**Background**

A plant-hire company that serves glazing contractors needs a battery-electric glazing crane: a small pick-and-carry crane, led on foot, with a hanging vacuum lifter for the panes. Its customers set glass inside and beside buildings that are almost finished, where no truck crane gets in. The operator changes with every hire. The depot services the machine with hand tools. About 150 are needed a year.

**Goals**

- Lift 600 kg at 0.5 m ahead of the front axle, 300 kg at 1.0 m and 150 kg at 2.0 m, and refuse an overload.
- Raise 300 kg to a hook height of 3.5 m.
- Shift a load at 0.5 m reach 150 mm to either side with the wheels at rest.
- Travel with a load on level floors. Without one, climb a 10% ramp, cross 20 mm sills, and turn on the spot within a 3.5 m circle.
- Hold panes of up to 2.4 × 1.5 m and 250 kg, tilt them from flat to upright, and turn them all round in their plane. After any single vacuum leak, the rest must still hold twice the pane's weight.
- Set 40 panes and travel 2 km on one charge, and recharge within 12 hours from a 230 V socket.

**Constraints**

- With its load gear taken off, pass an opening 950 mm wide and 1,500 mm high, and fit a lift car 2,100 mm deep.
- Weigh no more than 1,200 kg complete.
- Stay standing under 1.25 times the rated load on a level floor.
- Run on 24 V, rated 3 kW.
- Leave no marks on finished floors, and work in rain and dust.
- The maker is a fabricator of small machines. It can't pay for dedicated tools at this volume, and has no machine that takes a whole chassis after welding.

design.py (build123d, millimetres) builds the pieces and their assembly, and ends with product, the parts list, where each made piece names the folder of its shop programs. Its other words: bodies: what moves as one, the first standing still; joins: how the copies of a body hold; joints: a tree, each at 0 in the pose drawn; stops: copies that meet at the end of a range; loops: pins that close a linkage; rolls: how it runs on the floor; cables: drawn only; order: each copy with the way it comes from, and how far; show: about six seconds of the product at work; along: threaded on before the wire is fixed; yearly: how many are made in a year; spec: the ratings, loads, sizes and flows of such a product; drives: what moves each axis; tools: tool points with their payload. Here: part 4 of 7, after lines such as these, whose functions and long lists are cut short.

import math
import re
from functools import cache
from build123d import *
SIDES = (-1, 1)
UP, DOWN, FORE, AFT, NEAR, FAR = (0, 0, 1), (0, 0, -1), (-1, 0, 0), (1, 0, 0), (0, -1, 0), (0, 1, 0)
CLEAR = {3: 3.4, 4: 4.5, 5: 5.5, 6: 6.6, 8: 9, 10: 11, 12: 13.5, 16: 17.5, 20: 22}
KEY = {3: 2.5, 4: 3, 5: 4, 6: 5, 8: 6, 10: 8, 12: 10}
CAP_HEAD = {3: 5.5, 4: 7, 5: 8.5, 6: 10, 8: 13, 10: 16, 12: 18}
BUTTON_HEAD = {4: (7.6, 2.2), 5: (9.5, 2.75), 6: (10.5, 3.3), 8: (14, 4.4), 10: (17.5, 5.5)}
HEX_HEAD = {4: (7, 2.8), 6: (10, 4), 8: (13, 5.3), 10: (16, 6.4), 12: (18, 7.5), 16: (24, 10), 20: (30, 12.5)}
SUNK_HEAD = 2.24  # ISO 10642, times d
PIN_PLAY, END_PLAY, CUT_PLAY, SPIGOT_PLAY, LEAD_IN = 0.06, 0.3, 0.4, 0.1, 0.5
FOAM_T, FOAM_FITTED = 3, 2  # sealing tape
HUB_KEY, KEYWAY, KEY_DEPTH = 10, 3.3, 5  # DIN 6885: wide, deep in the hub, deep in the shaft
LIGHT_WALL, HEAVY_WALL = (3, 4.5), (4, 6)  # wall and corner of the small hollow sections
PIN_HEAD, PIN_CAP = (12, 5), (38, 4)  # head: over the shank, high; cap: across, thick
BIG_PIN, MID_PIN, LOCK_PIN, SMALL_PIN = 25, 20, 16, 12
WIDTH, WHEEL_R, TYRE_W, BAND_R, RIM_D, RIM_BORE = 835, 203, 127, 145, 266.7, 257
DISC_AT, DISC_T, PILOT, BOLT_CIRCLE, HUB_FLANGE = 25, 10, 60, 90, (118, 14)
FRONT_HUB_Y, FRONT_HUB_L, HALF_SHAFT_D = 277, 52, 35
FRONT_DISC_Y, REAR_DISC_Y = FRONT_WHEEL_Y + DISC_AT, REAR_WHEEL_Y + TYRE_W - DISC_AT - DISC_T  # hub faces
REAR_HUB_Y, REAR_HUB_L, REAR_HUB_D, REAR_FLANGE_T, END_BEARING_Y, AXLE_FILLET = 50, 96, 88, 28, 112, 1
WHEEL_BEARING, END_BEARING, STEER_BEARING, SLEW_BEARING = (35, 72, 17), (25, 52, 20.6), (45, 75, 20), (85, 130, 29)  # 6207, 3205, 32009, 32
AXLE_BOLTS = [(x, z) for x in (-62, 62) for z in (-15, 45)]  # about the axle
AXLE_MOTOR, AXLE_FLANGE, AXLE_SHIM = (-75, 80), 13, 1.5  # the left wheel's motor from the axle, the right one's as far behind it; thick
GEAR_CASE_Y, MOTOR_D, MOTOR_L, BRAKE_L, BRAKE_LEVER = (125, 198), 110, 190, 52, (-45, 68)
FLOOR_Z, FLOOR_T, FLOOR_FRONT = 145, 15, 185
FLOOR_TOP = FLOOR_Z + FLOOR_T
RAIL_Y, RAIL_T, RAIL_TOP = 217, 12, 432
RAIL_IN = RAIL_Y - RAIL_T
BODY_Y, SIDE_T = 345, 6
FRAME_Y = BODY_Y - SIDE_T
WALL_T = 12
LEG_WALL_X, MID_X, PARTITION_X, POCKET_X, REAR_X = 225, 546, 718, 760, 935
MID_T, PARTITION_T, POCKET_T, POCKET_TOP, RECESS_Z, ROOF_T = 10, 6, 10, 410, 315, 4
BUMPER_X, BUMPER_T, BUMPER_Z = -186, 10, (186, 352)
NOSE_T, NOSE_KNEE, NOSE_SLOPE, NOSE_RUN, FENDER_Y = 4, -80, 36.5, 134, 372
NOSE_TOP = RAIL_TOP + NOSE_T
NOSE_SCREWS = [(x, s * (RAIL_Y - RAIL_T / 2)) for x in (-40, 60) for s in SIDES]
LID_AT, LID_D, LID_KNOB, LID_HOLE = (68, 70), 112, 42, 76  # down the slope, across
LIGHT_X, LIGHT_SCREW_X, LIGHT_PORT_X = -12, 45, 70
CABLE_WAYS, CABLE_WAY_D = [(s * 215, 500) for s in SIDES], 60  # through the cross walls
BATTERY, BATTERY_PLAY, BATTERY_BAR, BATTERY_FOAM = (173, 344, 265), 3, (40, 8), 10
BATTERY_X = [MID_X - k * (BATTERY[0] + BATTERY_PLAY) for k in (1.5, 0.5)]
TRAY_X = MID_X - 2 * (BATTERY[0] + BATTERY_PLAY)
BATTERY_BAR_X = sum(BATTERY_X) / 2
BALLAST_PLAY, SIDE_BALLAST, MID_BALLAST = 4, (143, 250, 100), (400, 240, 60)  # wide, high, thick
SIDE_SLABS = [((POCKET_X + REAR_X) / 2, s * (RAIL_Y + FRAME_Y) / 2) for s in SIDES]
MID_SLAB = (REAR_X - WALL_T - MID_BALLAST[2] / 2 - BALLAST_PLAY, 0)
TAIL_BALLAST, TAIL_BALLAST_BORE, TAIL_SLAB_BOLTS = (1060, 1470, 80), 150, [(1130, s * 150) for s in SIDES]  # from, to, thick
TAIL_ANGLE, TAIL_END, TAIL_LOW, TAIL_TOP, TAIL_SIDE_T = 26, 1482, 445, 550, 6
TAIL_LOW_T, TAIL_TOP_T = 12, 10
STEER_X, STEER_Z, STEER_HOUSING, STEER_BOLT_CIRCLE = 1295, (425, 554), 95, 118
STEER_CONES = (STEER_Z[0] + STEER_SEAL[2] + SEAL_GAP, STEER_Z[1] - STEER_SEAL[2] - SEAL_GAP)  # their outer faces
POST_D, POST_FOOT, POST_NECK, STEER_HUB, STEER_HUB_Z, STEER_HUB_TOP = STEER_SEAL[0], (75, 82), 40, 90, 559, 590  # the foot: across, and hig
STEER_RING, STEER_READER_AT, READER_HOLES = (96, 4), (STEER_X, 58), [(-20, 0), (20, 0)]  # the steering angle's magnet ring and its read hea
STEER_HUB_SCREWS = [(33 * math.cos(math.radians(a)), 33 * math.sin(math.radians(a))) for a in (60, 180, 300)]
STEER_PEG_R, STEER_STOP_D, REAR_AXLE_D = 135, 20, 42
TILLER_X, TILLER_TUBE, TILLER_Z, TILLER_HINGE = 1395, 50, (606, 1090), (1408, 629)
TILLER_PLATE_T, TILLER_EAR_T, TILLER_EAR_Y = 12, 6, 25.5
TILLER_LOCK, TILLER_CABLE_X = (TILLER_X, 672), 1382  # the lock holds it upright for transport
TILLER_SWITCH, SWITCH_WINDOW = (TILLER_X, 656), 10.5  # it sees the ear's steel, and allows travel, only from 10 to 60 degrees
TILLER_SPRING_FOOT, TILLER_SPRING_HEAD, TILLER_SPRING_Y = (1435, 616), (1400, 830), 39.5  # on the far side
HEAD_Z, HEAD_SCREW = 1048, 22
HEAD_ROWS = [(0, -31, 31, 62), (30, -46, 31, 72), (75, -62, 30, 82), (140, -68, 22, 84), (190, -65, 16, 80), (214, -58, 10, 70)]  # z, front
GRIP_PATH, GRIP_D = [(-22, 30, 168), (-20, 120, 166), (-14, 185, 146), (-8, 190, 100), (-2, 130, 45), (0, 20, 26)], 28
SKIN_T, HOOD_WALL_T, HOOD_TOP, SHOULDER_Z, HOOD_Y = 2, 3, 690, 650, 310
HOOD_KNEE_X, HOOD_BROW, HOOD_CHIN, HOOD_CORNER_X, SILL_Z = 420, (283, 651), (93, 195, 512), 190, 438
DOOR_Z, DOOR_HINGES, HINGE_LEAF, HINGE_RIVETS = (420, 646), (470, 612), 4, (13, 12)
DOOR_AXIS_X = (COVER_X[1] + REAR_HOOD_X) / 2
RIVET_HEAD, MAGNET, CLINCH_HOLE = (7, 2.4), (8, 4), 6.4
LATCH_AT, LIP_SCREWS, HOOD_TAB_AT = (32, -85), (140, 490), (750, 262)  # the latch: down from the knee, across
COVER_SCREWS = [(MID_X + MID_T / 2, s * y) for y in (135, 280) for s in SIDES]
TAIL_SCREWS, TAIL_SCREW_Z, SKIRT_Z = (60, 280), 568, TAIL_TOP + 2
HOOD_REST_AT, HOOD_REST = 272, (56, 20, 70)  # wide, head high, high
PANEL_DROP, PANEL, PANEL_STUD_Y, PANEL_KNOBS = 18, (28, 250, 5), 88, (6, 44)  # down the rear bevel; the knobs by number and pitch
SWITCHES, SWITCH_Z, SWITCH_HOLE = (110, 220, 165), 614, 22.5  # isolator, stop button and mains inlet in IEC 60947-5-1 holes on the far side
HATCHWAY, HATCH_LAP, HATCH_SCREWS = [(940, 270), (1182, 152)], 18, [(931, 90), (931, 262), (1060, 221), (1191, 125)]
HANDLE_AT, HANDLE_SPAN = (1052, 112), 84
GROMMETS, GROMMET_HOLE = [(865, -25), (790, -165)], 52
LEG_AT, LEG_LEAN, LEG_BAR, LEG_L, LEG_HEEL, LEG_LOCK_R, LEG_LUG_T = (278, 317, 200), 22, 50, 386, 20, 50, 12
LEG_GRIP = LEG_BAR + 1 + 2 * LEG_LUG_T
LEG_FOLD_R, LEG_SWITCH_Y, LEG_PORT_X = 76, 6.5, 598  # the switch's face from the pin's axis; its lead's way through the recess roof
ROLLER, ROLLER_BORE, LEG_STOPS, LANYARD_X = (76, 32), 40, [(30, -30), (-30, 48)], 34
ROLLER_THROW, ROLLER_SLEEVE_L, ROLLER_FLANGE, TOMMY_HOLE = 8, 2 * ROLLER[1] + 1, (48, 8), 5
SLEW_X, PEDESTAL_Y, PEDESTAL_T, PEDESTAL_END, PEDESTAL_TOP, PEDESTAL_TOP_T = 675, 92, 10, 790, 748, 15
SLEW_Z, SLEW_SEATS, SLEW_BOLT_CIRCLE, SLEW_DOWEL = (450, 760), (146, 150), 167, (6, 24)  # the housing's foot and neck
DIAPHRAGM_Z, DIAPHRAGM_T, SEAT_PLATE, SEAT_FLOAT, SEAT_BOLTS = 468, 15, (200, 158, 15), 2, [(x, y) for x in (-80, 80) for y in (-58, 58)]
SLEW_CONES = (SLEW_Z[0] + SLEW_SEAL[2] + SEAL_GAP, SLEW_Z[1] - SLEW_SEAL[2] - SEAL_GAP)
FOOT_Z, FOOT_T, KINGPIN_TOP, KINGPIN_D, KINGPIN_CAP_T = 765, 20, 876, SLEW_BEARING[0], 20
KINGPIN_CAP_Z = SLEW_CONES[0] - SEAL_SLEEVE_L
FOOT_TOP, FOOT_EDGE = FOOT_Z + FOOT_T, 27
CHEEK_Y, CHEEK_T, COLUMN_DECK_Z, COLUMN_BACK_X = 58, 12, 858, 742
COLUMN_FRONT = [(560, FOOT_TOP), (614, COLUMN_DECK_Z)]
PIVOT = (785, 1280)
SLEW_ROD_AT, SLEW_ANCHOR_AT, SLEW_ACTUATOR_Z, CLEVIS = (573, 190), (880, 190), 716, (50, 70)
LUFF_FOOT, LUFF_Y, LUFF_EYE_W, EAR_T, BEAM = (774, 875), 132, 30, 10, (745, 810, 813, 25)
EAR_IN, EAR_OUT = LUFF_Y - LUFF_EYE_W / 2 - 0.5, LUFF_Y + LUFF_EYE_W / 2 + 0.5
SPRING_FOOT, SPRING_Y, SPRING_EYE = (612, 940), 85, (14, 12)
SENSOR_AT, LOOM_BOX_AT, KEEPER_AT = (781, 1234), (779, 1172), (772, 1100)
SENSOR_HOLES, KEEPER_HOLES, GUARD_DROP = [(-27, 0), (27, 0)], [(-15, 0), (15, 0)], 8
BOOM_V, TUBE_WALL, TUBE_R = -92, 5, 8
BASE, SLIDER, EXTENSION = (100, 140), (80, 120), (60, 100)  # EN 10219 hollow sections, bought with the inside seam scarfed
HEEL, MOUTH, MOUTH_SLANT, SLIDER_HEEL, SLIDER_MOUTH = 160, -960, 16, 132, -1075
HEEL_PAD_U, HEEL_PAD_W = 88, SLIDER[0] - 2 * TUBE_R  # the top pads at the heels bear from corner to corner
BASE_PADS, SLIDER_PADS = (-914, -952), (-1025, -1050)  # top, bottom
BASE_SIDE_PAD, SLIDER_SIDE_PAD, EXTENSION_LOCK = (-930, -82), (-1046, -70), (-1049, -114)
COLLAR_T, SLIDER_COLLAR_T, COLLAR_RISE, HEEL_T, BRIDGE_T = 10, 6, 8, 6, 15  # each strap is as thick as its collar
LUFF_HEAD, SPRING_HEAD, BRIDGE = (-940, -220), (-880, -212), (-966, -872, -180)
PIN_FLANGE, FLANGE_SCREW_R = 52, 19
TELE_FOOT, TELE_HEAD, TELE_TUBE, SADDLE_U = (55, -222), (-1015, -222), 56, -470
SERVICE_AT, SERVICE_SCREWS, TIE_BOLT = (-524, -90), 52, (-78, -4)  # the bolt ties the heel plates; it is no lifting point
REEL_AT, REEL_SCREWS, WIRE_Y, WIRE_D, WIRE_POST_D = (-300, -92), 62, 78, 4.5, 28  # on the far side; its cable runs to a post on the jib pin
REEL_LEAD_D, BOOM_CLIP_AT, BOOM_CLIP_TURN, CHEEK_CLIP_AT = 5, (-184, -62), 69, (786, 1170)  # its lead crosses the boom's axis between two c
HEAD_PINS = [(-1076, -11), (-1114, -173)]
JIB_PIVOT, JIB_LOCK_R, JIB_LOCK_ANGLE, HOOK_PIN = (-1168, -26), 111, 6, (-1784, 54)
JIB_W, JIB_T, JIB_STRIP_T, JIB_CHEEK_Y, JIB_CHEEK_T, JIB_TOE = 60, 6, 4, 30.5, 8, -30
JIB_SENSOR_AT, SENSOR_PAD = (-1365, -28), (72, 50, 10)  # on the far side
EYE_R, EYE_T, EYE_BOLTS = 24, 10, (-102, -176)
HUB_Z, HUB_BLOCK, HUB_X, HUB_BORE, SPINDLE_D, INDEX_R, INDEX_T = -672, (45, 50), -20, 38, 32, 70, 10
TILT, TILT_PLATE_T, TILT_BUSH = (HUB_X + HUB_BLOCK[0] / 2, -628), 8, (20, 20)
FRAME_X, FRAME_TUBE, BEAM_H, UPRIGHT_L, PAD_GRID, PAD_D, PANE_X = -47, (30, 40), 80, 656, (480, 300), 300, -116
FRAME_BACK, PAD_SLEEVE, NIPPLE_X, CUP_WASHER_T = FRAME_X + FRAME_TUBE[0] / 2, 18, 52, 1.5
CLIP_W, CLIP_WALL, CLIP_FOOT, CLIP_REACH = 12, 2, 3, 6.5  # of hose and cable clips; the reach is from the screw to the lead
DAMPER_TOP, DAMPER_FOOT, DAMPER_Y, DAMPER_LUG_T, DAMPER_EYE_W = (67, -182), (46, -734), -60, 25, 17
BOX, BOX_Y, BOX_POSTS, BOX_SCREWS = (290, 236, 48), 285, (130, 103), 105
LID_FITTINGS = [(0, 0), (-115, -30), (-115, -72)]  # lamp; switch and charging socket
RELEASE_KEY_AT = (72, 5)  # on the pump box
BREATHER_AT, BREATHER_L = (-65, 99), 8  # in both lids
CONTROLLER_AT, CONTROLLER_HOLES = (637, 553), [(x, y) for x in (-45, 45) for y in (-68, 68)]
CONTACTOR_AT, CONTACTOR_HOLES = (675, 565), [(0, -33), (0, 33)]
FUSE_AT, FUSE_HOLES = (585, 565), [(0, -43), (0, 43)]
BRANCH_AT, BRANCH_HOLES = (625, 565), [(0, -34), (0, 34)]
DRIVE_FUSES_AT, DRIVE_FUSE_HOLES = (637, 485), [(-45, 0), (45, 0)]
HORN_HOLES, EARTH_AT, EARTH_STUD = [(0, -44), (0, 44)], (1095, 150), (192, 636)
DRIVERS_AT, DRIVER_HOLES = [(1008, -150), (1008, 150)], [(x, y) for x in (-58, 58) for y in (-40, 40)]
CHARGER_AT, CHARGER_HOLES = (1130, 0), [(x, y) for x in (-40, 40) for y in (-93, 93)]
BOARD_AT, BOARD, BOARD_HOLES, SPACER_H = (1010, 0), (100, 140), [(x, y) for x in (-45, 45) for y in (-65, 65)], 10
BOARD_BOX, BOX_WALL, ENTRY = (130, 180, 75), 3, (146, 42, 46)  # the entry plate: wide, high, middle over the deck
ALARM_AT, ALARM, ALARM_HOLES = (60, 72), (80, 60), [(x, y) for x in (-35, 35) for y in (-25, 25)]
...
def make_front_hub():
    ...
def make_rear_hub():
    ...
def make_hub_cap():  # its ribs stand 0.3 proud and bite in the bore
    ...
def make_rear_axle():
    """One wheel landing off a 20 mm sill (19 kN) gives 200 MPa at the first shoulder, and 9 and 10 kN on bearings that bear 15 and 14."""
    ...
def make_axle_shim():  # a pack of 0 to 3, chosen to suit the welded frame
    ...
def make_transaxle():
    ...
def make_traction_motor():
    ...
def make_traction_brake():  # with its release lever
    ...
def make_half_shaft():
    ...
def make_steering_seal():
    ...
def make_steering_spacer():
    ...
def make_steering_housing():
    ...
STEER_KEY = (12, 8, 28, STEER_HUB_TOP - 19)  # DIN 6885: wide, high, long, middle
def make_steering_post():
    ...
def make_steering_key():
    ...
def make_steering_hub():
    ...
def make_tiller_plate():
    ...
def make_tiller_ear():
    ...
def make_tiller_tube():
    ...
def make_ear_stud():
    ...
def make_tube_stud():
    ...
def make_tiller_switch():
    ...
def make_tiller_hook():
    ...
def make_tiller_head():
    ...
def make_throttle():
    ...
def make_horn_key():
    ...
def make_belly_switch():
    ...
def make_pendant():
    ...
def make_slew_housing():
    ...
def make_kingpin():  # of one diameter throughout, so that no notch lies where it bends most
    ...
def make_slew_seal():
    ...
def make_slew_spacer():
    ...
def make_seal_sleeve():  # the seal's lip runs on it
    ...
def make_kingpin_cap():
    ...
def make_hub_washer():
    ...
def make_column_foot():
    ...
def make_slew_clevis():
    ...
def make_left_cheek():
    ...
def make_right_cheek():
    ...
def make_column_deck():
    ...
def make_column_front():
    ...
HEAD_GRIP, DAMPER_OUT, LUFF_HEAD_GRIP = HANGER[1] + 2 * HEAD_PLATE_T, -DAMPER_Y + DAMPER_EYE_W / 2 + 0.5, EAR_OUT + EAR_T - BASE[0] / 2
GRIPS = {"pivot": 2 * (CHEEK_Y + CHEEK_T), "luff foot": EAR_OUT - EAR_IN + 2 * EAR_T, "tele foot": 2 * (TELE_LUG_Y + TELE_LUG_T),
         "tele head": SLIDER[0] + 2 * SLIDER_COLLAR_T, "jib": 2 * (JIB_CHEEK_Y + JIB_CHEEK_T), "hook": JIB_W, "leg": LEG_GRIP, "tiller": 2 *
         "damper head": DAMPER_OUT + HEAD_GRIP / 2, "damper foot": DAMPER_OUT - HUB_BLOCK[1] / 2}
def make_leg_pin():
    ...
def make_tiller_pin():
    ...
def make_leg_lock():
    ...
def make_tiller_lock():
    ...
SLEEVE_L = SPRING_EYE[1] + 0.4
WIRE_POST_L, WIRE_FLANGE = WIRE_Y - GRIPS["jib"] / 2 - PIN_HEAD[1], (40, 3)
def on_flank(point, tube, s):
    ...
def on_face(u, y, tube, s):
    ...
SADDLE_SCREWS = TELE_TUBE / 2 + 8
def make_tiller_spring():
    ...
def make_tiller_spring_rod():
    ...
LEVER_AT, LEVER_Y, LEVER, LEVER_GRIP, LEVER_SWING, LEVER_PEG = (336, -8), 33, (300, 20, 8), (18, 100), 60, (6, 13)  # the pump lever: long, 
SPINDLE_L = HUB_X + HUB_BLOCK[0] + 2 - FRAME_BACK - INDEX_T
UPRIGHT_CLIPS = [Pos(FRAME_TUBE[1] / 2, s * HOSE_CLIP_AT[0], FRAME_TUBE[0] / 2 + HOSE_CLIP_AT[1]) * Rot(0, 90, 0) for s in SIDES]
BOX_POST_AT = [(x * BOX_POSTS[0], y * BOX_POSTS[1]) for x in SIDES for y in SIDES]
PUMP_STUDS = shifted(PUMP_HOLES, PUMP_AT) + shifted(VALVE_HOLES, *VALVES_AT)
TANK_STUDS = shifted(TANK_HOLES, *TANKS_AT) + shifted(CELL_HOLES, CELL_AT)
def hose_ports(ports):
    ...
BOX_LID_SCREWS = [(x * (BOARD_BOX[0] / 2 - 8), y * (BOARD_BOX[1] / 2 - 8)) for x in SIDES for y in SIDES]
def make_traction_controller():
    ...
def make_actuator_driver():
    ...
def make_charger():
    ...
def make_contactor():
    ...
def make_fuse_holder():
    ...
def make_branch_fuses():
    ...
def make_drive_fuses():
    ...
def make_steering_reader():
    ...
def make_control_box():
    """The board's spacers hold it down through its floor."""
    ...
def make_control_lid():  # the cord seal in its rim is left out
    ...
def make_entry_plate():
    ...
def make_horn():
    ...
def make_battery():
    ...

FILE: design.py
def board(size, screws):
    with BuildPart() as plate:
        with BuildSketch():
            Rectangle(*size)
            holes(3.2, *screws)
        extrude(amount=1.6)
    return plate.part


def make_control_board():
    return board(BOARD, BOARD_HOLES)


def make_alarm_board():
    return board(ALARM, ALARM_HOLES)


def make_board_spacer():
    with BuildPart() as spacer:
        with BuildSketch():
            RegularPolygon(2.75, 6, major_radius=False)
        extrude(amount=SPACER_H)
        Cylinder(1.5, 10, align=HANGING)
        drilled(3, 7, at(0, 0, SPACER_H))
    return spacer.part


def lamp(length, wide, high):
    """On a hollow M12 stud."""
    with BuildPart() as lens:
        for z, less in ((0, 0), (high * 0.6, 2), (high, wide * 0.45)):
            with BuildSketch(Plane.XY.offset(z)):
                Ellipse((length - less) / 2, (wide - less) / 2)
        loft(ruled=True)
        Cylinder(6, 12, align=HANGING)
    return lens.part


def make_side_lamp():
    return lamp(104, 28, 11)


def make_lifter_lamp():
    return lamp(26, 24, 15)


def make_switch_panel():
    """On two hollow M12 studs."""
    with BuildPart() as panel:
        with BuildSketch():
            RectangleRounded(*PANEL[:2], 6)
        extrude(amount=PANEL[2])
        with Locations((-2, 0, PANEL[2])):
            with GridLocations(0, PANEL_KNOBS[1], 1, PANEL_KNOBS[0]):
                add(spun((0, 0), (10, 0), (10, 5), (7, 6), (6, 17), (4, 19), (0, 19)))
        with Locations(*both_y([(0, PANEL_STUD_Y)])):
            Cylinder(6, 12, align=HANGING)
    return panel.part


def lid_fitting(d, high):
    with BuildPart() as fitting:
        with BuildSketch(Plane.XZ):
            outline((0, high), (d / 2, high, 1), (d / 2, 2), (9, 2, 1), (9, 0), (6, 0), (6, -24), (0, -24))
        revolve(axis=Axis.Z)
    return fitting.part


def make_lifter_switch():
    return lid_fitting(10, 5)


def make_charging_socket():
    return lid_fitting(14, 8)


def make_release_key():
    with BuildPart() as key:
        with BuildSketch(Plane.XZ):
            outline((0, 6), (8, 6), (8, 12), (10, 12), (10, 0), (6, 0), (6, -24), (0, -24))
        revolve(axis=Axis.Z)
    return key.part


def make_work_light():
    with BuildPart() as light:
        with BuildSketch(Plane.YZ.offset(LIGHT_X)):
            with Locations((0, 58)):
                RectangleRounded(98, 86, 8)
        extrude(amount=34)
        with BuildSketch(Plane.YZ.offset(LIGHT_X)):
            with Locations((0, 58)):
                RectangleRounded(84, 72, 4)
        extrude(amount=2, mode=Mode.SUBTRACT)
        with BuildSketch(Plane.XZ):
            outline((LIGHT_X + 16, 0), (LIGHT_SCREW_X + 14, 0), (LIGHT_SCREW_X + 14, 4), (LIGHT_X + 24, 4), (LIGHT_X + 24, 20), (LIGHT_X + 16, 20))
        extrude(amount=16, both=True)
        drilled(CLEAR[8], 4, at(LIGHT_SCREW_X, 0, 4))
    return light.part


def make_light_lens():
    with BuildPart() as lens:
        with BuildSketch(Plane.YZ.offset(LIGHT_X)):
            with Locations((0, 58)):
                RectangleRounded(84, 72, 4)
        extrude(amount=2)
    return lens.part


def panel_switch(d, high):
    with BuildPart() as switch:
        with BuildSketch(Plane.XZ):
            outline((0, high), (d / 2, high, 5), (d / 2, high - 12), (10, high - 14), (10, 8), (15, 8, 1), (15, 0), (11, 0), (11, -45), (0, -45))
        revolve(axis=Axis.Z)
    return switch.part


def make_stop_button():
    return panel_switch(40, 32)


def make_isolator():
    return panel_switch(30, 28)


def make_mains_inlet():
    return panel_switch(28, 24)


def make_switch_nut():
    with BuildPart() as nut:
        with BuildSketch():
            RegularPolygon(13.5, 6, major_radius=False)
            holes(22, (0, 0))
        extrude(amount=6)
    return nut.part


def make_lifter_remote():
    with BuildPart() as remote:
        with BuildSketch():
            RectangleRounded(36, 80, 8)
        extrude(amount=24)
        with Locations((0, -16, 24), (0, 16, 24)):
            Cylinder(11, 5, align=STANDING)
        drilled(18, 3, (0, -16, 29), (0, 16, 29))  # each key lies sunk in its collar
    return remote.part


# ================================================================ Standard parts
@cache
def screw(kind, d, length):
    """ISO 4762 "cap", ISO 7380 "button", ISO 4017 "hex", ISO 4026 "set" or ISO 10642 "sunk"."""
    tip = [(d / 2, 0.5 - length), (d / 2 - 0.5, -length), (0, -length)]
    with BuildPart() as part:
        if kind == "hex":
            add(spun((0, 0), (d / 2, 0), *tip))
            with BuildSketch():
                RegularPolygon(HEX_HEAD[d][0] / 2, 6, major_radius=False)
            extrude(amount=HEX_HEAD[d][1])
        else:
            if kind == "cap":
                r, top = CAP_HEAD[d] / 2, d
                head = [(r - 0.1 * d, top), (r, 0.9 * d), (r, 0), (d / 2, 0)]
            elif kind == "button":
                r, top = BUTTON_HEAD[d][0] / 2, BUTTON_HEAD[d][1]
                head = [(0.45 * r, top), (0.72 * r, 0.72 * top), (0.9 * r, 0.4 * top), (r, 0.15 * top), (r, 0), (d / 2, 0)]
            elif kind == "set":
                top, head = 0, [(d / 2, 0)]
            else:
                r, top = d * SUNK_HEAD / 2, 0
                head = [(r, 0), (d / 2, d / 2 - r)]
            add(spun((0, top), *head, *tip))
            with BuildSketch(Plane.XY.offset(top)):
                RegularPolygon({"cap": KEY[d], "set": d / 2}.get(kind, 0.62 * d) / 2, 6, major_radius=False)
            extrude(amount=-(0.55 if kind == "cap" else 0.35) * d, mode=Mode.SUBTRACT)
    return part.part


def make_tapping_screw():
    with BuildPart() as part:
        add(spun((0, 3.5), (3, 3.2), (4.75, 1.5), (4.75, 0), (2.4, 0), (2.4, -13), (0, -16)))
    return part.part


@cache
def nut(d, high, collar=0):
    with BuildPart() as part:
        with BuildSketch():
            RegularPolygon(HEX_HEAD[d][0] / 2, 6, major_radius=False)
        extrude(amount=high)
        if collar:
            Cylinder(HEX_HEAD[d][0] * 0.45, collar, align=STANDING)
        Cylinder(d / 2, 4 * d, mode=Mode.SUBTRACT)
    return part.part


@cache
def ring(bore, d, length):
    return sleeve(bore, d, length, 0)


@cache
def dowel(d, length):
    with BuildPart() as part:
        add(spun((0, 0), (0.4 * d, 0), (d / 2, d / 10), (d / 2, length - d / 10), (0.4 * d, length), (0, length)))
    return part.part


def grooved_pin(d, length):  # ISO 8740: three ridges, 0.35 proud, bite in the hole
    return dowel(d + 0.06, length)


def make_rivet():
    r, h, grip = RIVET_HEAD[0] / 2, RIVET_HEAD[1], HINGE_LEAF + SKIN_T
    with BuildPart() as rivet:
        with BuildSketch(Plane.XZ):
            outline((0, h), (r, h, h - 0.1), (r, 0), (2, 0), (2, -grip), (r, -grip), (r, -grip - h, h - 0.1), (0, -grip - h))
        revolve(axis=Axis.Z)
    return rivet.part


def make_stud():
    with BuildPart() as part:
        add(spun((0, 0), (2, 0), (2, 11.5), (1.55, 12), (0, 12)))
    return part.part


def make_clinch_nut():
    with BuildPart() as part:
        add(spun((2.5, -0.9), (3.2, -0.9), (3.2, 0), (4.35, 0), (4.35, 2), (2.5, 2)))
    return part.part


def make_magnet():
    with BuildPart() as magnet:
        Cylinder(MAGNET[0] / 2, MAGNET[1], align=STANDING)
    return magnet.part


@cache
def race(size, outer, tapered):
    """One ring of a bearing with half the room of its balls or rollers; a cone's wide end is up. A ball bearing's bore is eased for its shaft's fillet."""
    bore, d, w = size
    middle, lean, ease = (bore + d) / 4, 2 * tapered, AXLE_FILLET + 0.1
    track = [(middle - lean, 0), (middle + lean, w)] if tapered else [(middle - 2.4, 0), (middle - 2.4, w / 2 - 3), (middle - 0.5, w / 2), (middle - 2.4, w / 2 + 3), (middle - 2.4, w)]
    inside = [(bore / 2, w), (bore / 2, 0)] if tapered else [(bore / 2 + ease, w), (bore / 2, w - ease), (bore / 2, ease), (bore / 2 + ease, 0)]
    with BuildPart() as part:
        add(spun((d / 2, w), (d / 2, 0), *((r + 0.04, z) for r, z in track)) if outer else spun(*inside, *track))
    return part.part


# ================================================================ Where pins and screws go
def up(places, z):
    return [place * Pos(0, 0, z) for place in places]


def level(points, z, way=UP):
    return [at(x, y, z, way) for x, y in points]


def within(frames, places):
    return [frame * place for frame in frames for place in places]


def boom(places):
    return within([BOOM], places)


def lifter(places):
    return within([LIFTER], places)


def near(point, y):
    return outward(point, y)[:1]


def far(point, y):
    return outward(point, y)[1:]


def far_end(places, grip):
    """The other side of what a pin or bolt passes, looking out."""
    return [place * Pos(0, 0, -grip) * Rot(180, 0, 0) for place in places]


def flat_pair(z, t):
    """A plate drawn in plan on the far side, and turned over for the near side."""
    return [Pos(0, 0, z + t) * Rot(180, 0, 0), Pos(0, 0, z)]


LEG_SIDES = [LEGS[0] * Rot(180, 0, 0), LEGS[1]]  # y points outward on both
LEG_ENDS = within(LEGS, [LEG_END])
ROLLER_AXES = [end * Rot(0, 0, 90 - 90 * s) * Pos(0, ROLLER_THROW, 0) for s, end in zip(SIDES, LEG_ENDS)]  # drawn at the middle of their range
ROLLER_WASHERS = up(LEG_ENDS, ROLLER_SLEEVE_L + ROLLER_FLANGE[1])
SEAT_WASHERS = level(shifted(SEAT_BOLTS, (SLEW_X, 0)), DIAPHRAGM_Z - SEAT_PLATE[2], DOWN)
PINS = {"pivot": near(PIVOT, GRIPS["pivot"] / 2), "luff foot": outward(LUFF_FOOT, EAR_OUT + EAR_T),
        "tele foot": boom(near(TELE_FOOT, GRIPS["tele foot"] / 2)), "tele head": boom(near(TELE_HEAD, GRIPS["tele head"] / 2)), "jib": boom(far(JIB_PIVOT, GRIPS["jib"] / 2)),
        "hook": boom(far(HOOK_PIN, JIB_W / 2)), "leg": within(LEGS, [at(0, 0, -LEG_GRIP / 2, DOWN)]), "tiller": far(TILLER_HINGE, GRIPS["tiller"] / 2), "tilt": lifter(far(TILT, GRIPS["tilt"] / 2)),
        "damper head": lifter(far(DAMPER_TOP, HEAD_GRIP / 2)), "damper foot": lifter(far(DAMPER_FOOT, -HUB_BLOCK[1] / 2))}
LUFF_HEAD_PINS = boom(outward(LUFF_HEAD, EAR_OUT + EAR_T))
PIN_CAPS = [cap for name, places in PINS.items() for cap in far_end(places, GRIPS[name] + END_PLAY)]
CHEEK_PINS = boom([far(HEAD_PINS[0], GRIPS["jib"] / 2)[0] * Rot(0, 0, -20), near(HEAD_PINS[1], GRIPS["jib"] / 2)[0] * Rot(0, 0, 180)])
SHORT_SLEEVES = outward(SPRING_FOOT, SPRING_Y - SLEEVE_L / 2)
LONG_SLEEVES = boom(outward(SPRING_HEAD, SPRING_Y - SLEEVE_L / 2))
EYE_WASHERS = up(SHORT_SLEEVES + LONG_SLEEVES, SLEEVE_L)
SPRING_STUDS = [far(point, TILLER_SPRING_Y + SLEEVE_L / 2)[0] for point in (TILLER_SPRING_FOOT, TILLER_SPRING_HEAD)]
WIRE_POST = BOOM * far(JIB_PIVOT, WIRE_Y)[0]
JIB_SENSOR = BOOM * far(JIB_SENSOR_AT, JIB_W / 2 + SENSOR_PAD[2])[0]
AXLE_WASHERS = up(REAR_WHEELS, END_BEARING_Y + END_BEARING[2])
SPACERS, BOARD_POSTS = level(shifted(BOARD_HOLES, BOARD_AT), TAIL_TOP + BOX_WALL), within(BOXES[:1], level(shifted(ALARM_HOLES, ALARM_AT), 0))
HUB_WASHERS = up(FRONT_WHEELS, FRONT_HUB_Y + FRONT_HUB_L) + [FRAME * Pos(0, 0, INDEX_T + SPINDLE_L)]
RIVETS = [outward(point, BODY_Y + HINGE_LEAF)[k] for k in (0, 1) for side in SIDES for point in hinge_rivets(side)]
PADS = [(x * PAD_GRID[0], y * PAD_GRID[1]) for x in (-1, 0, 1) for y in SIDES]
TIE_BOLTS, STOP_BOLTS = boom(near(TIE_BOLT, BASE[0] / 2 + HEEL_T)), boom(near(JIB_STOP, GRIPS["jib"] / 2))
HEAD_BOLTS = lifter([near((0, z), HEAD_GRIP / 2)[0] for z in EYE_BOLTS])
SWITCH_PLACES = [on_tail(1, run, SWITCH_Z) for run in SWITCHES]
LID_PLACES = within(BOXES[1:], level(LID_FITTINGS, BOX[2] + SKIN_T)) + within(BOXES[:1], level([RELEASE_KEY_AT], BOX[2] + SKIN_T))
PLUNGER = LIFTER * at(HUB_X + HUB_BLOCK[0], 0, HUB_Z - INDEX_R, AFT)
PUMP_LEVER = DAMPER_STRUT[0] * Pos(LEVER_AT[0], LEVER_Y + LEVER[2] / 2, LEVER_AT[1])
EXTENSION_PIN, JIB_LOCK_PIN = BOOM * near(EXTENSION_LOCK, GRIPS["tele head"] / 2)[0] * Rot(0, 0, 20), BOOM * near(JIB_LOCKS[0], GRIPS["jib"] / 2)[0] * Rot(0, 0, 72)
TILLER_LOCK_PIN = far(TILLER_LOCK, GRIPS["tiller"] / 2)[0]
LEG_LOCKS = [hinge * at(LEG_FOLD_R, 0, LEG_GRIP / 2) * Rot(0, 0, 90 + 90 * s) for s, hinge in zip(SIDES, LEGS)]
LEG_SWITCHES, LEG_SWITCH_NUTS = within(LEG_SIDES, [at(LEG_LOCK_R, -LEG_SWITCH_Y, 0, FAR)]), within(LEG_SIDES, [at(LEG_LOCK_R, -LEG_BAR / 2, 0, NEAR)])
LEG_PORTS = level([(LEG_PORT_X, s * (RAIL_Y + FRAME_Y) / 2) for s in SIDES], RECESS_Z + ROOF_T)
STUDS = within(BOXES[:1], level(PUMP_STUDS, 0)) + within(BOXES[1:], level(TANK_STUDS, 0))
HOOD_STUD = far_end([on_tail(1, *EARTH_STUD)], 0)[0]
WELD_NUTS = far_end([Pos(LIGHT_SCREW_X, 0, NOSE_TOP), NOSE * Pos(-LID_AT[0], LID_AT[1] + LID_KNOB)], NOSE_T) + far_end([LATCH], SKIN_T + SIDE_T)
LIP_PLACES = [at(HOOD_CHIN[0], s * LIP_SCREWS[0], LIP_SCREWS[1], FORE) for s in SIDES]
PORTS, UNIONS = ([frame * place for frame, ports in zip(BOXES, kind) for place in hose_ports(ports)] for kind in (BOX_PORTS, BOX_UNIONS))
BREATHERS = within(BOXES[:1], hose_ports([EXHAUST_PORT])) + within(BOXES, level([BREATHER_AT], BOX[2] + SKIN_T))
UPRIGHTS = [FRAME * Rot(0, 0, a) * Pos(-PAD_GRID[0], 0, -FRAME_TUBE[0] / 2) for a in (0, 180)]
HOSE_CLIPS = within(UPRIGHTS, UPRIGHT_CLIPS)
CABLE_CLIPS = [BOOM * on_flank(BOOM_CLIP_AT, BASE, 1) * Rot(0, 0, BOOM_CLIP_TURN), far(CHEEK_CLIP_AT, CHEEK_Y + CHEEK_T)[0]]
CONTACTOR, FUSE, BRANCH, DRIVE_FUSES = (near(point, PEDESTAL_Y)[0] for point in (CONTACTOR_AT, FUSE_AT, BRANCH_AT, DRIVE_FUSES_AT))
CONTROLLER, HORN = far(CONTROLLER_AT, PEDESTAL_Y)[0], Pos(BATTERY_BAR_X, 0, RAIL_TOP + BATTERY_BAR[1])
CHEEK_OUT, ANCHOR_TOP, HATCH_Z = CHEEK_Y + CHEEK_T, SLEW_ACTUATOR_Z + 15.2, HOOD_TOP + FOAM_FITTED
CONTROL_BOX = Pos(*BOARD_AT, TAIL_TOP)
MOTORS = [Rot(0, 0, a) * at(AXLE_MOTOR[0], -GEAR_CASE_Y[0], WHEEL_R + AXLE_MOTOR[1], FAR) for a in (0, 180)]

SCREWS = {  # kind, thread, length, places
    "Axle bolt": ("hex", 12, 30, [place for point in shifted(AXLE_BOLTS, (0, WHEEL_R)) for place in outward(point, RAIL_Y + AXLE_SHIM + AXLE_FLANGE)]),
    "Hub bolt": ("hex", 12, 25, up(HUB_WASHERS, SIDE_T)),
    "Wheel bolt": ("hex", 12, 25, within(up(FRONT_WHEELS, FRONT_DISC_Y) + up(REAR_WHEELS, REAR_DISC_Y), level(WHEEL_BOLTS, DISC_T))),
    "Axle screw": ("hex", 10, 20, up(AXLE_WASHERS, 2.5)),
    "Steering screw": ("cap", 10, 25, level(shifted(STEER_BOLTS, (STEER_X, 0)), TAIL_LOW - 12, DOWN)),
    "Post bolt": ("hex", 12, 30, level([(STEER_X, 0)], STEER_HUB_TOP + TILLER_PLATE_T)),
    "Tiller screw": ("cap", 8, 25, level(shifted(STEER_HUB_SCREWS, (STEER_X, 0)), STEER_HUB_TOP + TILLER_PLATE_T)),
    "Head screw": ("button", 4, 8, [TILLER_HEAD * at(29, y, HEAD_SCREW, AFT) for y in (-11, 11)]),
    "Nose screw": ("button", 6, 16, level(NOSE_SCREWS, NOSE_TOP)),
    "Light screw": ("button", 8, 16, level([(LIGHT_SCREW_X, 0)], NOSE_TOP + 4)),
    "Lip screw": ("button", 5, 8, LIP_PLACES),
    "Cover screw": ("button", 5, 10, level(COVER_SCREWS, HOOD_TOP)),
    "Hood screw": ("button", 6, 10, level(both_y([HOOD_TAB_AT]), HOOD_TOP) + [on_tail(s, run, TAIL_SCREW_Z) for s in SIDES for run in TAIL_SCREWS]),
    "Hatch screw": ("button", 5, 10, level(both_y(HATCH_SCREWS), HATCH_Z + SKIN_T)),
    "Handle screw": ("button", 6, 12, level(shifted(both_x([(HANDLE_SPAN / 2, 0)]), *both_y([HANDLE_AT])), HATCH_Z, DOWN)),
    "Rail screw": ("cap", 6, 16, within([HORN], level(both_y([(0, RAIL_Y - RAIL_T / 2)]), 0))),
    "Ballast bolt": ("hex", 12, 30, level([*SIDE_SLABS, MID_SLAB], FLOOR_Z, DOWN) + level(TAIL_SLAB_BOLTS, TAIL_LOW, DOWN)),
    "Earth screw": ("cap", 5, 8, level([EARTH_AT], TAIL_TOP)),
    "Module screw": ("cap", 5, 10, up([near(point, PEDESTAL_Y)[0] for point in NEAR_BAY_SCREWS] + [far(point, PEDESTAL_Y)[0] for point in FAR_BAY_SCREWS] + within([HORN], level(HORN_HOLES, 0)) + level(DECK_SCREWS, TAIL_TOP), 4)),
    "Board screw": ("cap", 3, 6, up(SPACERS, SPACER_H + 1.6) + up(BOARD_POSTS, BOARD_POST[1] + 1.6)),
    "Roller bolt": ("hex", 16, 100, up(ROLLER_WASHERS, 3)),
    "Lanyard screw": ("button", 8, 8, within(LEG_SIDES, [at(LANYARD_X, LEG_BAR / 2, 0, FAR)])),
    "Slew screw": ("sunk", 8, 25, level(shifted(SLEW_BOLTS, (SLEW_X, 0)), SLEW_Z[1])),
    "Seat bolt": ("hex", 16, 35, up(SEAT_WASHERS, 3)),
    "Kingpin bolt": ("hex", 20, 55, level([(SLEW_X, 0)], KINGPIN_CAP_Z - KINGPIN_CAP_T, DOWN)),
    "Set screw": ("set", 6, 16, up([at(SLEW_ROD_AT[0], SLEW_ROD_AT[1] + (LOCK_PIN - PIN_PLAY) / 2, FOOT_Z + FOOT_T / 2, FAR), at(STEER_X + REAR_AXLE_D / 2 + 0.03, 0, WHEEL_R, AFT)], 16)),
    "Anchor bolt": ("hex", 12, 60, level([SLEW_ANCHOR_AT], ANCHOR_TOP + 2.5)),
    "Pin screw": ("hex", 8, 16, up(PIN_CAPS, PIN_CAP[1])),
    "Short eye bolt": ("hex", 10, 35, up(EYE_WASHERS[:2], 2)),
    "Long eye bolt": ("hex", 10, 45, up(EYE_WASHERS[2:], 2)),
    "Flange screw": ("cap", 6, 14, within(LUFF_HEAD_PINS, [Pos(FLANGE_SCREW_R, 0, PIN_HEAD[1])])),
    "Stud screw": ("button", 6, 8, up(SPRING_STUDS, 1.6)),
    "Wire screw": ("hex", 8, 50, up([WIRE_POST], WIRE_FLANGE[1])),
    "Control lid screw": ("cap", 4, 10, within([CONTROL_BOX], level(BOX_LID_SCREWS, BOARD_BOX[2] + BOX_WALL))),
    "Clip screw": ("button", 4, 6, up(CABLE_CLIPS + HOSE_CLIPS, CLIP_FOOT)),

    "Tie bolt": ("hex", 10, 130, TIE_BOLTS),
    "Service screw": ("button", 4, 6, boom(up([on_flank((SERVICE_AT[0] + s * SERVICE_SCREWS, SERVICE_AT[1]), BASE, -1) for s in SIDES], SKIN_T))),
    "Reel screw": ("button", 4, 8, boom(up([on_flank((REEL_AT[0] + s * REEL_SCREWS, REEL_AT[1]), BASE, 1) for s in SIDES], 4))),
    "Saddle screw": ("cap", 6, 35, boom(level(both_y([(SADDLE_U + WALL_T / 2, SADDLE_SCREWS)]), TELE_FOOT[1] - 22, DOWN))),
    "Stop bolt": ("hex", 8, 90, STOP_BOLTS),
    "Sensor screw": ("cap", 5, 12, [near(point, CHEEK_OUT + 4)[0] for point in shifted(SENSOR_HOLES, SENSOR_AT, LOOM_BOX_AT)] + within([JIB_SENSOR], level(SENSOR_HOLES, 4))),
    "Keeper screw": ("button", 5, 10, [near(point, CHEEK_OUT + SKIN_T)[0] for point in shifted(KEEPER_HOLES, KEEPER_AT)]),
    "Head bolt": ("hex", 10, 85, HEAD_BOLTS),
    "Cup screw": ("button", 10, 50, within([FRAME], level(PADS, CUP_WASHER_T))),
    "Box screw": ("button", 4, 6, within(BOXES, level(both_x([(BOX_SCREWS, 0)]), SKIN_T))),
    "Lid screw": ("button", 4, 8, within(BOXES, level(BOX_POST_AT, BOX[2] + SKIN_T))),
}


def placed(piece, *places):
    return [place * piece for place in places]


def screws(name):
    *size, places = SCREWS[name]
    return placed(screw(*size), *places)


def mouth_pads(tube, pads, side_pad):
    """Top, bottom, near side and far side, inside the tube."""
    return boom(up([on_face(u, 0, tube, s) for s, u in zip((1, -1), pads)] + [on_flank(side_pad, tube, s) * Rot(0, 0, s * MOUTH_SLANT) for s in SIDES], -TUBE_WALL))


def both_ends(x, ends):
    return [at(x, 0, ends[0], DOWN), at(x, 0, ends[1])]


def stacked(x, ends, w):
    """Two taper roller bearings back to back."""
    return [at(x, 0, ends[0] + w, DOWN), at(x, 0, ends[1] - w)]


if __name__ == "__main__":
    wheel_bearings, end_bearings = up(REAR_WHEELS, REAR_HUB_Y), up(REAR_WHEELS, END_BEARING_Y)
    steering_bearings, slew_bearings = stacked(STEER_X, STEER_CONES, STEER_BEARING[2]), stacked(SLEW_X, SLEW_CONES, SLEW_BEARING[2])
    hinges = [Pos(DOOR_AXIS_X, s * BODY_Y, z) * Rot(90 + 90 * s, 0, 0) for s in SIDES for z in DOOR_HINGES]
    front_lean = math.degrees(math.atan2(COLUMN_FRONT[1][1] - COLUMN_FRONT[0][1], COLUMN_FRONT[1][0] - COLUMN_FRONT[0][0]))
    long_shims, short_shims = mouth_pads(BASE, BASE_PADS, BASE_SIDE_PAD), mouth_pads(SLIDER, SLIDER_PADS, SLIDER_SIDE_PAD)
    heel_shims = [BOOM * on_face(HEEL_PAD_U, 0, tube, 1) * Rot(180, 0, 90) for tube in (SLIDER, EXTENSION)]
    assembly = Compound(children=[
        Pos(0, 0, FLOOR_Z) * make_floor(),  # Floor-1
        *placed(make_rail(), *pair(RAIL_IN, RAIL_T)),  # Rail
        across(BUMPER_X) * make_bumper(),  # Bumper-1
        across(TRAY_X - SIDE_T) * make_battery_stop(),  # Battery stop-1
        *placed(make_battery_guide(), *pair((BATTERY[1] + BATTERY_PLAY) / 2, SIDE_T)),  # Battery guide
        across(MID_X) * make_mid_wall(),  # Mid wall-1
        across(REAR_X - WALL_T) * make_rear_wall(),  # Rear wall-1
        *placed(make_leg_wall(), *across_pair(LEG_WALL_X, WALL_T)),  # Leg wall
        *placed(make_pocket_wall(), *across_pair(POCKET_X, WALL_T)),  # Pocket wall
        *placed(make_pocket_plate(), *pair(FRAME_Y, POCKET_T)),  # Pocket plate
        *placed(make_side_plate(), *pair(FRAME_Y, SIDE_T)),  # Side plate
        *placed(make_recess_roof(), *level([((LEG_WALL_X + WALL_T + POCKET_X) / 2, s * (RAIL_Y + FRAME_Y) / 2) for s in SIDES], RECESS_Z)),  # Recess roof
        *placed(make_partition(), *across_pair(PARTITION_X, PARTITION_T)),  # Partition
        *placed(make_hood_tab(), *level(both_y([HOOD_TAB_AT])[::-1], HOOD_TOP - SKIN_T - SIDE_T)),  # Hood tab
        Location() * make_latch_bar(),  # Latch bar-1
        *placed(make_pedestal_side(), *pair(PEDESTAL_Y - PEDESTAL_T, PEDESTAL_T)),  # Pedestal side
        across(PEDESTAL_END - PEDESTAL_T) * make_pedestal_back(),  # Pedestal back-1
        Pos(0, 0, DIAPHRAGM_Z) * make_diaphragm(),  # Diaphragm-1
        Pos(0, 0, PEDESTAL_TOP - PEDESTAL_TOP_T) * make_pedestal_top(),  # Pedestal top-1
        Pos(0, 0, HOOD_TOP - WALL_T) * make_slew_anchor(),  # Slew anchor-1
        Pos(0, 0, TAIL_LOW) * make_tail_bottom(),  # Tail bottom-1
        Pos(0, 0, TAIL_TOP - TAIL_TOP_T) * make_tail_deck(),  # Tail deck-1
        *placed(make_tail_side(), *(Pos(REAR_X, s * BODY_Y, 0) * Rot(0, 0, -s * TAIL_ANGLE) * pair(SKIN_T, TAIL_SIDE_T)[s < 0] for s in SIDES)),  # Tail side
        across(TAIL_END) * make_tail_end(),  # Tail end-1
        *placed(make_leg_lug(), *within(LEG_SIDES, [Pos(0, 0, -LEG_GRIP / 2), Pos(0, 0, LEG_GRIP / 2 - LEG_LUG_T)])),  # Leg lug
        *placed(make_tie_ring(), *(place * Rot(0, 0, 90 + 90 * s) for s, place in zip(SIDES * 2, outward((192, 408), BODY_Y) + [on_tail(s, 400, 512, SKIN_T) for s in SIDES]))),  # Tie ring
        *placed(make_hood_rest(), *(on_tail(s, HOOD_REST_AT, SKIRT_Z, SKIN_T) * Rot(0, 0, 90 + 90 * s) for s in SIDES)),  # Hood rest
        *placed(grooved_pin(STEER_STOP_D, 45), *level(STEER_STOPS, TAIL_TOP - 9)),  # Steering stop
        *placed(grooved_pin(10, 70), *within(LEG_SIDES, level(LEG_STOPS, -35))),  # Leg stop
        *placed(make_magnet(), *outward((MID_X + MID_T / 2, sum(DOOR_Z) / 2), BODY_Y - SKIN_T - MAGNET[1])),  # Door magnet
        *placed(make_side_ballast(), *(at(x, y + SIDE_BALLAST[2] / 2, FLOOR_TOP, NEAR) for x, y in SIDE_SLABS)),  # Side ballast
        at(MID_SLAB[0] - MID_BALLAST[2] / 2, 0, FLOOR_TOP, AFT) * make_mid_ballast(),  # Mid ballast-1
        Pos(0, 0, TAIL_LOW + TAIL_LOW_T) * make_tail_ballast(),  # Tail ballast-1
        *screws("Ballast bolt"),  # Ballast bolt
        *placed(make_wall_grommet(), *(at(MID_X, y, z, FORE) for y, z in CABLE_WAYS)),  # Wall grommet
        *placed(make_partition_grommet(), *(at(PARTITION_X, y, z, FORE) for y, z in CABLE_WAYS)),  # Partition grommet

        Pos(0, 0, WHEEL_R) * make_transaxle(),  # Transaxle-1
        *placed(make_traction_motor(), *MOTORS),  # Traction motor
        *placed(make_traction_brake(), *up(MOTORS, MOTOR_L)),  # Traction brake
        *placed(make_axle_shim(), *within([Pos(0, 0, WHEEL_R)], pair(RAIL_Y, AXLE_SHIM))),  # Axle shim
        *placed(make_half_shaft(), *FRONT_WHEELS),  # Half shaft
        *screws("Axle bolt"),  # Axle bolt
        *placed(make_front_hub(), *up(FRONT_WHEELS, FRONT_HUB_Y)),  # Front hub
        *placed(make_hub_washer(), *HUB_WASHERS),  # Hub washer
        *screws("Hub bolt"),  # Hub bolt
        *placed(make_rim(), *WHEELS),  # Rim
        *placed(make_wheel_disc(), *up(WHEELS, DISC_AT)),  # Wheel disc
        *placed(make_tyre_band(), *WHEELS),  # Tyre band
        *placed(make_tyre(), *WHEELS),  # Tyre
        *screws("Wheel bolt"),  # Wheel bolt

        STEERING * Pos(0, 0, STEER_Z[0]) * make_steering_housing(),  # Steering housing-1
        *screws("Steering screw"),  # Steering screw
        *placed(race(STEER_BEARING, True, True), *steering_bearings),  # Steering cup
        *placed(race(STEER_BEARING, False, True), *steering_bearings),  # Steering cone
        *placed(make_steering_seal(), *both_ends(STEER_X, STEER_Z)),  # Steering seal
        STEERING * Pos(0, 0, STEER_CONES[0] + STEER_BEARING[2]) * make_steering_spacer(),  # Steering spacer-1
        STEERING * make_steering_post(),  # Steering post-1
        at(STEER_X + POST_NECK / 2 - KEY_DEPTH, 0, STEER_KEY[3], AFT) * make_steering_key(),  # Steering key-1
        STEERING * Pos(0, 0, STEER_CONES[1]) * make_steering_hub(),  # Steering hub-1
        STEERING * Pos(0, 0, STEER_HUB_Z - STEER_RING[1]) * ring(POST_D + 0.1, *STEER_RING),  # Steering ring-1
        Pos(*STEER_READER_AT, TAIL_TOP) * make_steering_reader(),  # Steering reader-1
        at(STEER_X, 0, WHEEL_R, FAR) * make_rear_axle(),  # Rear axle-1
        *placed(make_rear_hub(), *up(REAR_WHEELS, REAR_HUB_Y)),  # Rear hub
        *placed(race(WHEEL_BEARING, True, False), *wheel_bearings),  # Wheel bearing outer
        *placed(race(WHEEL_BEARING, False, False), *wheel_bearings),  # Wheel bearing inner
        *placed(race(END_BEARING, True, False), *end_bearings),  # End bearing outer
        *placed(race(END_BEARING, False, False), *end_bearings),  # End bearing inner
        *placed(ring(10.5, 30, 2.5), *AXLE_WASHERS),  # Wide washer
        *screws("Axle screw"),  # Axle screw
        *placed(make_hub_cap(), *up(REAR_WHEELS, REAR_HUB_Y + REAR_HUB_L)),  # Hub cap
        STEERING * Pos(0, 0, STEER_HUB_TOP) * make_tiller_plate(),  # Tiller plate-1
        *placed(make_tiller_ear(), *pair(TILLER_EAR_Y, TILLER_EAR_T)),  # Tiller ear
        *placed(grooved_pin(10, 65), *(at(x, -32.5, z, FAR) for x, z in TILLER_STOPS)),  # Tiller stop
        *screws("Post bolt"),  # Post bolt
        *screws("Tiller screw"),  # Tiller screw
        at(STEER_X + STEER_PEG_R, 0, STEER_HUB_TOP + TILLER_PLATE_T, DOWN) * grooved_pin(STEER_STOP_D, 35),  # Steering peg-1
        TILLER_LOCK_PIN * make_tiller_lock(),  # Tiller lock-1
        *placed(make_tiller_pin(), *PINS["tiller"]),  # Tiller pin
        Pos(TILLER_X, 0, 0) * make_tiller_tube(),  # Tiller tube-1
        at(TILLER_X + TILLER_TUBE / 2, SIDE_T / 2, 808, NEAR) * make_tiller_hook(),  # Tiller hook-1
        *placed(make_tiller_switch(), *far(TILLER_SWITCH, TILLER_TUBE / 2), *LEG_SWITCHES),  # Tiller switch
        *placed(nut(8, 4), at(TILLER_SWITCH[0], TILLER_TUBE / 2 - HEAVY_WALL[0], TILLER_SWITCH[1], NEAR), *LEG_SWITCH_NUTS),  # Tiller switch nut
        SPRING_STUDS[0] * make_ear_stud(),  # Ear stud-1
        SPRING_STUDS[1] * make_tube_stud(),  # Tube stud-1
        TILLER_STRUT[0] * make_tiller_spring(),  # Tiller spring-1
        TILLER_STRUT[1] * make_tiller_spring_rod(),  # Tiller spring rod-1
        *placed(ring(6.4, 18, 1.6), *SPRING_STUDS),  # Stud washer
        *screws("Stud screw"),  # Stud screw
        TILLER_HEAD * make_tiller_head(),  # Tiller head-1
        *placed(make_throttle(), *within([TILLER_HEAD], outward((GRIP_PATH[0][0] - 8, GRIP_PATH[0][2]), 38))),  # Throttle
        TILLER_HEAD * Pos(-61, 0, 138) * make_horn_key(),  # Horn key-1
        TILLER_HEAD * Pos(0, 0, HEAD_ROWS[-1][0]) * make_belly_switch(),  # Belly switch-1
        *screws("Head screw"),  # Head screw
        at(TILLER_X - TILLER_TUBE / 2, 0, 960, FORE) * Rot(0, 0, 180) * make_pendant(),  # Pendant-1

        *placed(make_leg(), *LEGS),  # Stabiliser
        *placed(make_leg_pin(), *PINS["leg"]),  # Leg pin
        *placed(make_leg_lock(), *LEG_LOCKS),  # Leg lock
        *screws("Lanyard screw"),  # Lanyard screw
        *placed(make_roller_sleeve(), *ROLLER_AXES),  # Roller sleeve
        *placed(make_roller(), *within(ROLLER_AXES, [Pos(0, 0, 0.3), Pos(0, 0, ROLLER[1] + 0.6)])),  # Roller
        *placed(ring(17, 30, 3), *ROLLER_WASHERS),  # Roller washer
        *screws("Roller bolt"),  # Roller bolt

        *placed(make_battery(), *level([(x, 0) for x in BATTERY_X], FLOOR_TOP)),  # Battery
        Pos(BATTERY_BAR_X, 0, RAIL_TOP) * make_battery_bar(),  # Battery bar-1
        Pos(BATTERY_BAR_X, 0, RAIL_TOP) * make_battery_foam(),  # Battery foam-1
        *screws("Rail screw"),  # Rail screw
        CONTROLLER * make_traction_controller(),  # Traction controller-1
        CONTACTOR * make_contactor(),  # Contactor-1
        FUSE * make_fuse_holder(),  # Main fuse-1
        BRANCH * make_branch_fuses(),  # Branch fuses-1
        DRIVE_FUSES * make_drive_fuses(),  # Drive fuses-1
        HORN * make_horn(),  # Horn-1
        *screws("Earth screw"),  # Earth screw
        *placed(make_actuator_driver(), *level(DRIVERS_AT, TAIL_TOP)),  # Actuator driver
        Pos(*CHARGER_AT, TAIL_TOP) * make_charger(),  # Charger-1
        *screws("Module screw"),  # Module screw
        *placed(make_board_spacer(), *SPACERS),  # Board spacer
        CONTROL_BOX * Pos(0, 0, BOX_WALL + SPACER_H) * make_control_board(),  # Control board-1
        CONTROL_BOX * make_control_box(),  # Control box-1
        CONTROL_BOX * Pos(-BOARD_BOX[0] / 2, 0, 0) * make_entry_plate(),  # Entry plate-1
        CONTROL_BOX * Pos(0, 0, BOARD_BOX[2]) * make_control_lid(),  # Control lid-1
        *screws("Control lid screw"),  # Control lid screw
        *screws("Board screw"),  # Board screw

        Location() * make_nose_plate(),  # Nose plate-1
        Location() * make_hood_wall(),  # Hood wall-1
        *screws("Nose screw"),  # Nose screw
        NOSE * Pos(-LID_AT[0], LID_AT[1]) * make_nose_lid(),  # Nose lid-1
        NOSE * Pos(-LID_AT[0], LID_AT[1] + LID_KNOB, SIDE_T) * make_lid_knob(),  # Lid knob-1
        Pos(0, 0, NOSE_TOP) * make_work_light(),  # Work light-1
        Pos(0, 0, NOSE_TOP) * make_light_lens(),  # Light lens-1
        *screws("Light screw"),  # Light screw
        *placed(nut(8, 6.8), *WELD_NUTS),  # Weld nut
        *placed(make_nose_grommet(), Pos(LIGHT_PORT_X, 0, NOSE_TOP), *LEG_PORTS),  # Nose grommet
        Location() * make_front_hood_top(),  # Front hood top-1
        Location() * make_front_hood_left(),  # Front hood left-1
        Location() * make_front_hood_right(),  # Front hood right-1
        LATCH * make_hood_latch(),  # Hood latch-1
        *screws("Lip screw"),  # Lip screw
        Location() * make_centre_cover(),  # Centre cover-1
        *screws("Cover screw"),  # Cover screw
        *placed(make_side_lamp(), *LAMPS),  # Side lamp
        *placed(nut(12, 6), *far_end(LAMPS + LID_PLACES + PANEL_STUDS, SKIN_T)),  # Lamp nut
        Location() * make_rear_hood(),  # Rear hood-1
        *screws("Hood screw"),  # Hood screw
        *placed(make_clinch_nut(), *level(both_y(HATCH_SCREWS), HOOD_TOP - SKIN_T, DOWN), *far_end(LIP_PLACES, SKIN_T + HOOD_WALL_T)),  # Clinch nut
        Pos(*GROMMETS[0], HOOD_TOP) * make_grommet(),  # Grommet-1
        Pos(*GROMMETS[1], HOOD_TOP) * make_luff_grommet(),  # Luff grommet-1
        SWITCH_PLACES[0] * make_isolator(),  # Isolator-1
        SWITCH_PLACES[1] * make_stop_button(),  # Stop button-1
        SWITCH_PLACES[2] * make_mains_inlet(),  # Mains inlet-1
        *placed(make_switch_nut(), *far_end(SWITCH_PLACES, SKIN_T)),  # Switch nut
        SWITCH_PANEL * make_switch_panel(),  # Switch panel-1
        Pos(0, 0, HATCH_Z) * make_hatch(),  # Hatch-1
        Pos(0, 0, HATCH_Z) * make_hatch_seal(),  # Hatch seal-1
        *placed(make_handle(), *level(both_y([HANDLE_AT]), HATCH_Z + SKIN_T)),  # Handle
        *screws("Handle screw"),  # Handle screw
        *screws("Hatch screw"),  # Hatch screw
        *placed(make_door(), *pair(BODY_Y - SKIN_T, SKIN_T)),  # Door
        *placed(make_door_leaf(), *hinges),  # Door leaf
        *placed(make_hood_leaf(), *hinges),  # Hood leaf
        *placed(make_rivet(), *RIVETS),  # Rivet

        Pos(SLEW_X, 0, SLEW_Z[0]) * make_slew_housing(),  # Slew housing-1
        *screws("Slew screw"),  # Slew screw
        *placed(grooved_pin(*SLEW_DOWEL), *level(shifted(SLEW_DOWELS, (SLEW_X, 0)), SLEW_Z[1], DOWN)),  # Slew dowel
        Pos(SLEW_X, 0, DIAPHRAGM_Z - SEAT_PLATE[2]) * make_seat_plate(),  # Seat plate-1
        *placed(ring(17, 30, 3), *SEAT_WASHERS),  # Seat washer
        *screws("Seat bolt"),  # Seat bolt
        *placed(race(SLEW_BEARING, True, True), *slew_bearings),  # Slew cup
        *placed(race(SLEW_BEARING, False, True), *slew_bearings),  # Slew cone
        *placed(make_slew_seal(), *both_ends(SLEW_X, SLEW_Z)),  # Slew seal
        Pos(SLEW_X, 0, SLEW_CONES[0] + SLEW_BEARING[2]) * make_slew_spacer(),  # Slew spacer-1
        *placed(make_seal_sleeve(), *both_ends(SLEW_X, SLEW_CONES)),  # Seal sleeve
        Pos(SLEW_X, 0, 0) * make_kingpin(),  # Kingpin-1
        at(SLEW_X, 0, KINGPIN_CAP_Z, DOWN) * make_kingpin_cap(),  # Kingpin cap-1
        *screws("Kingpin bolt"),  # Kingpin bolt
        Pos(0, 0, FOOT_Z) * make_column_foot(),  # Column foot-1
        Pos(*SLEW_ROD_AT, FOOT_Z - CLEVIS[1] / 2) * make_slew_clevis(),  # Slew clevis-1
        pair(CHEEK_Y, CHEEK_T)[0] * make_left_cheek(),  # Left cheek-1
        pair(CHEEK_Y, CHEEK_T)[1] * make_right_cheek(),  # Right cheek-1
        Pos(0, 0, COLUMN_DECK_Z) * make_column_deck(),  # Column deck-1
        Pos(COLUMN_FRONT[0][0], 0, FOOT_TOP) * Rot(0, -front_lean, 0) * make_column_front(),  # Column front-1
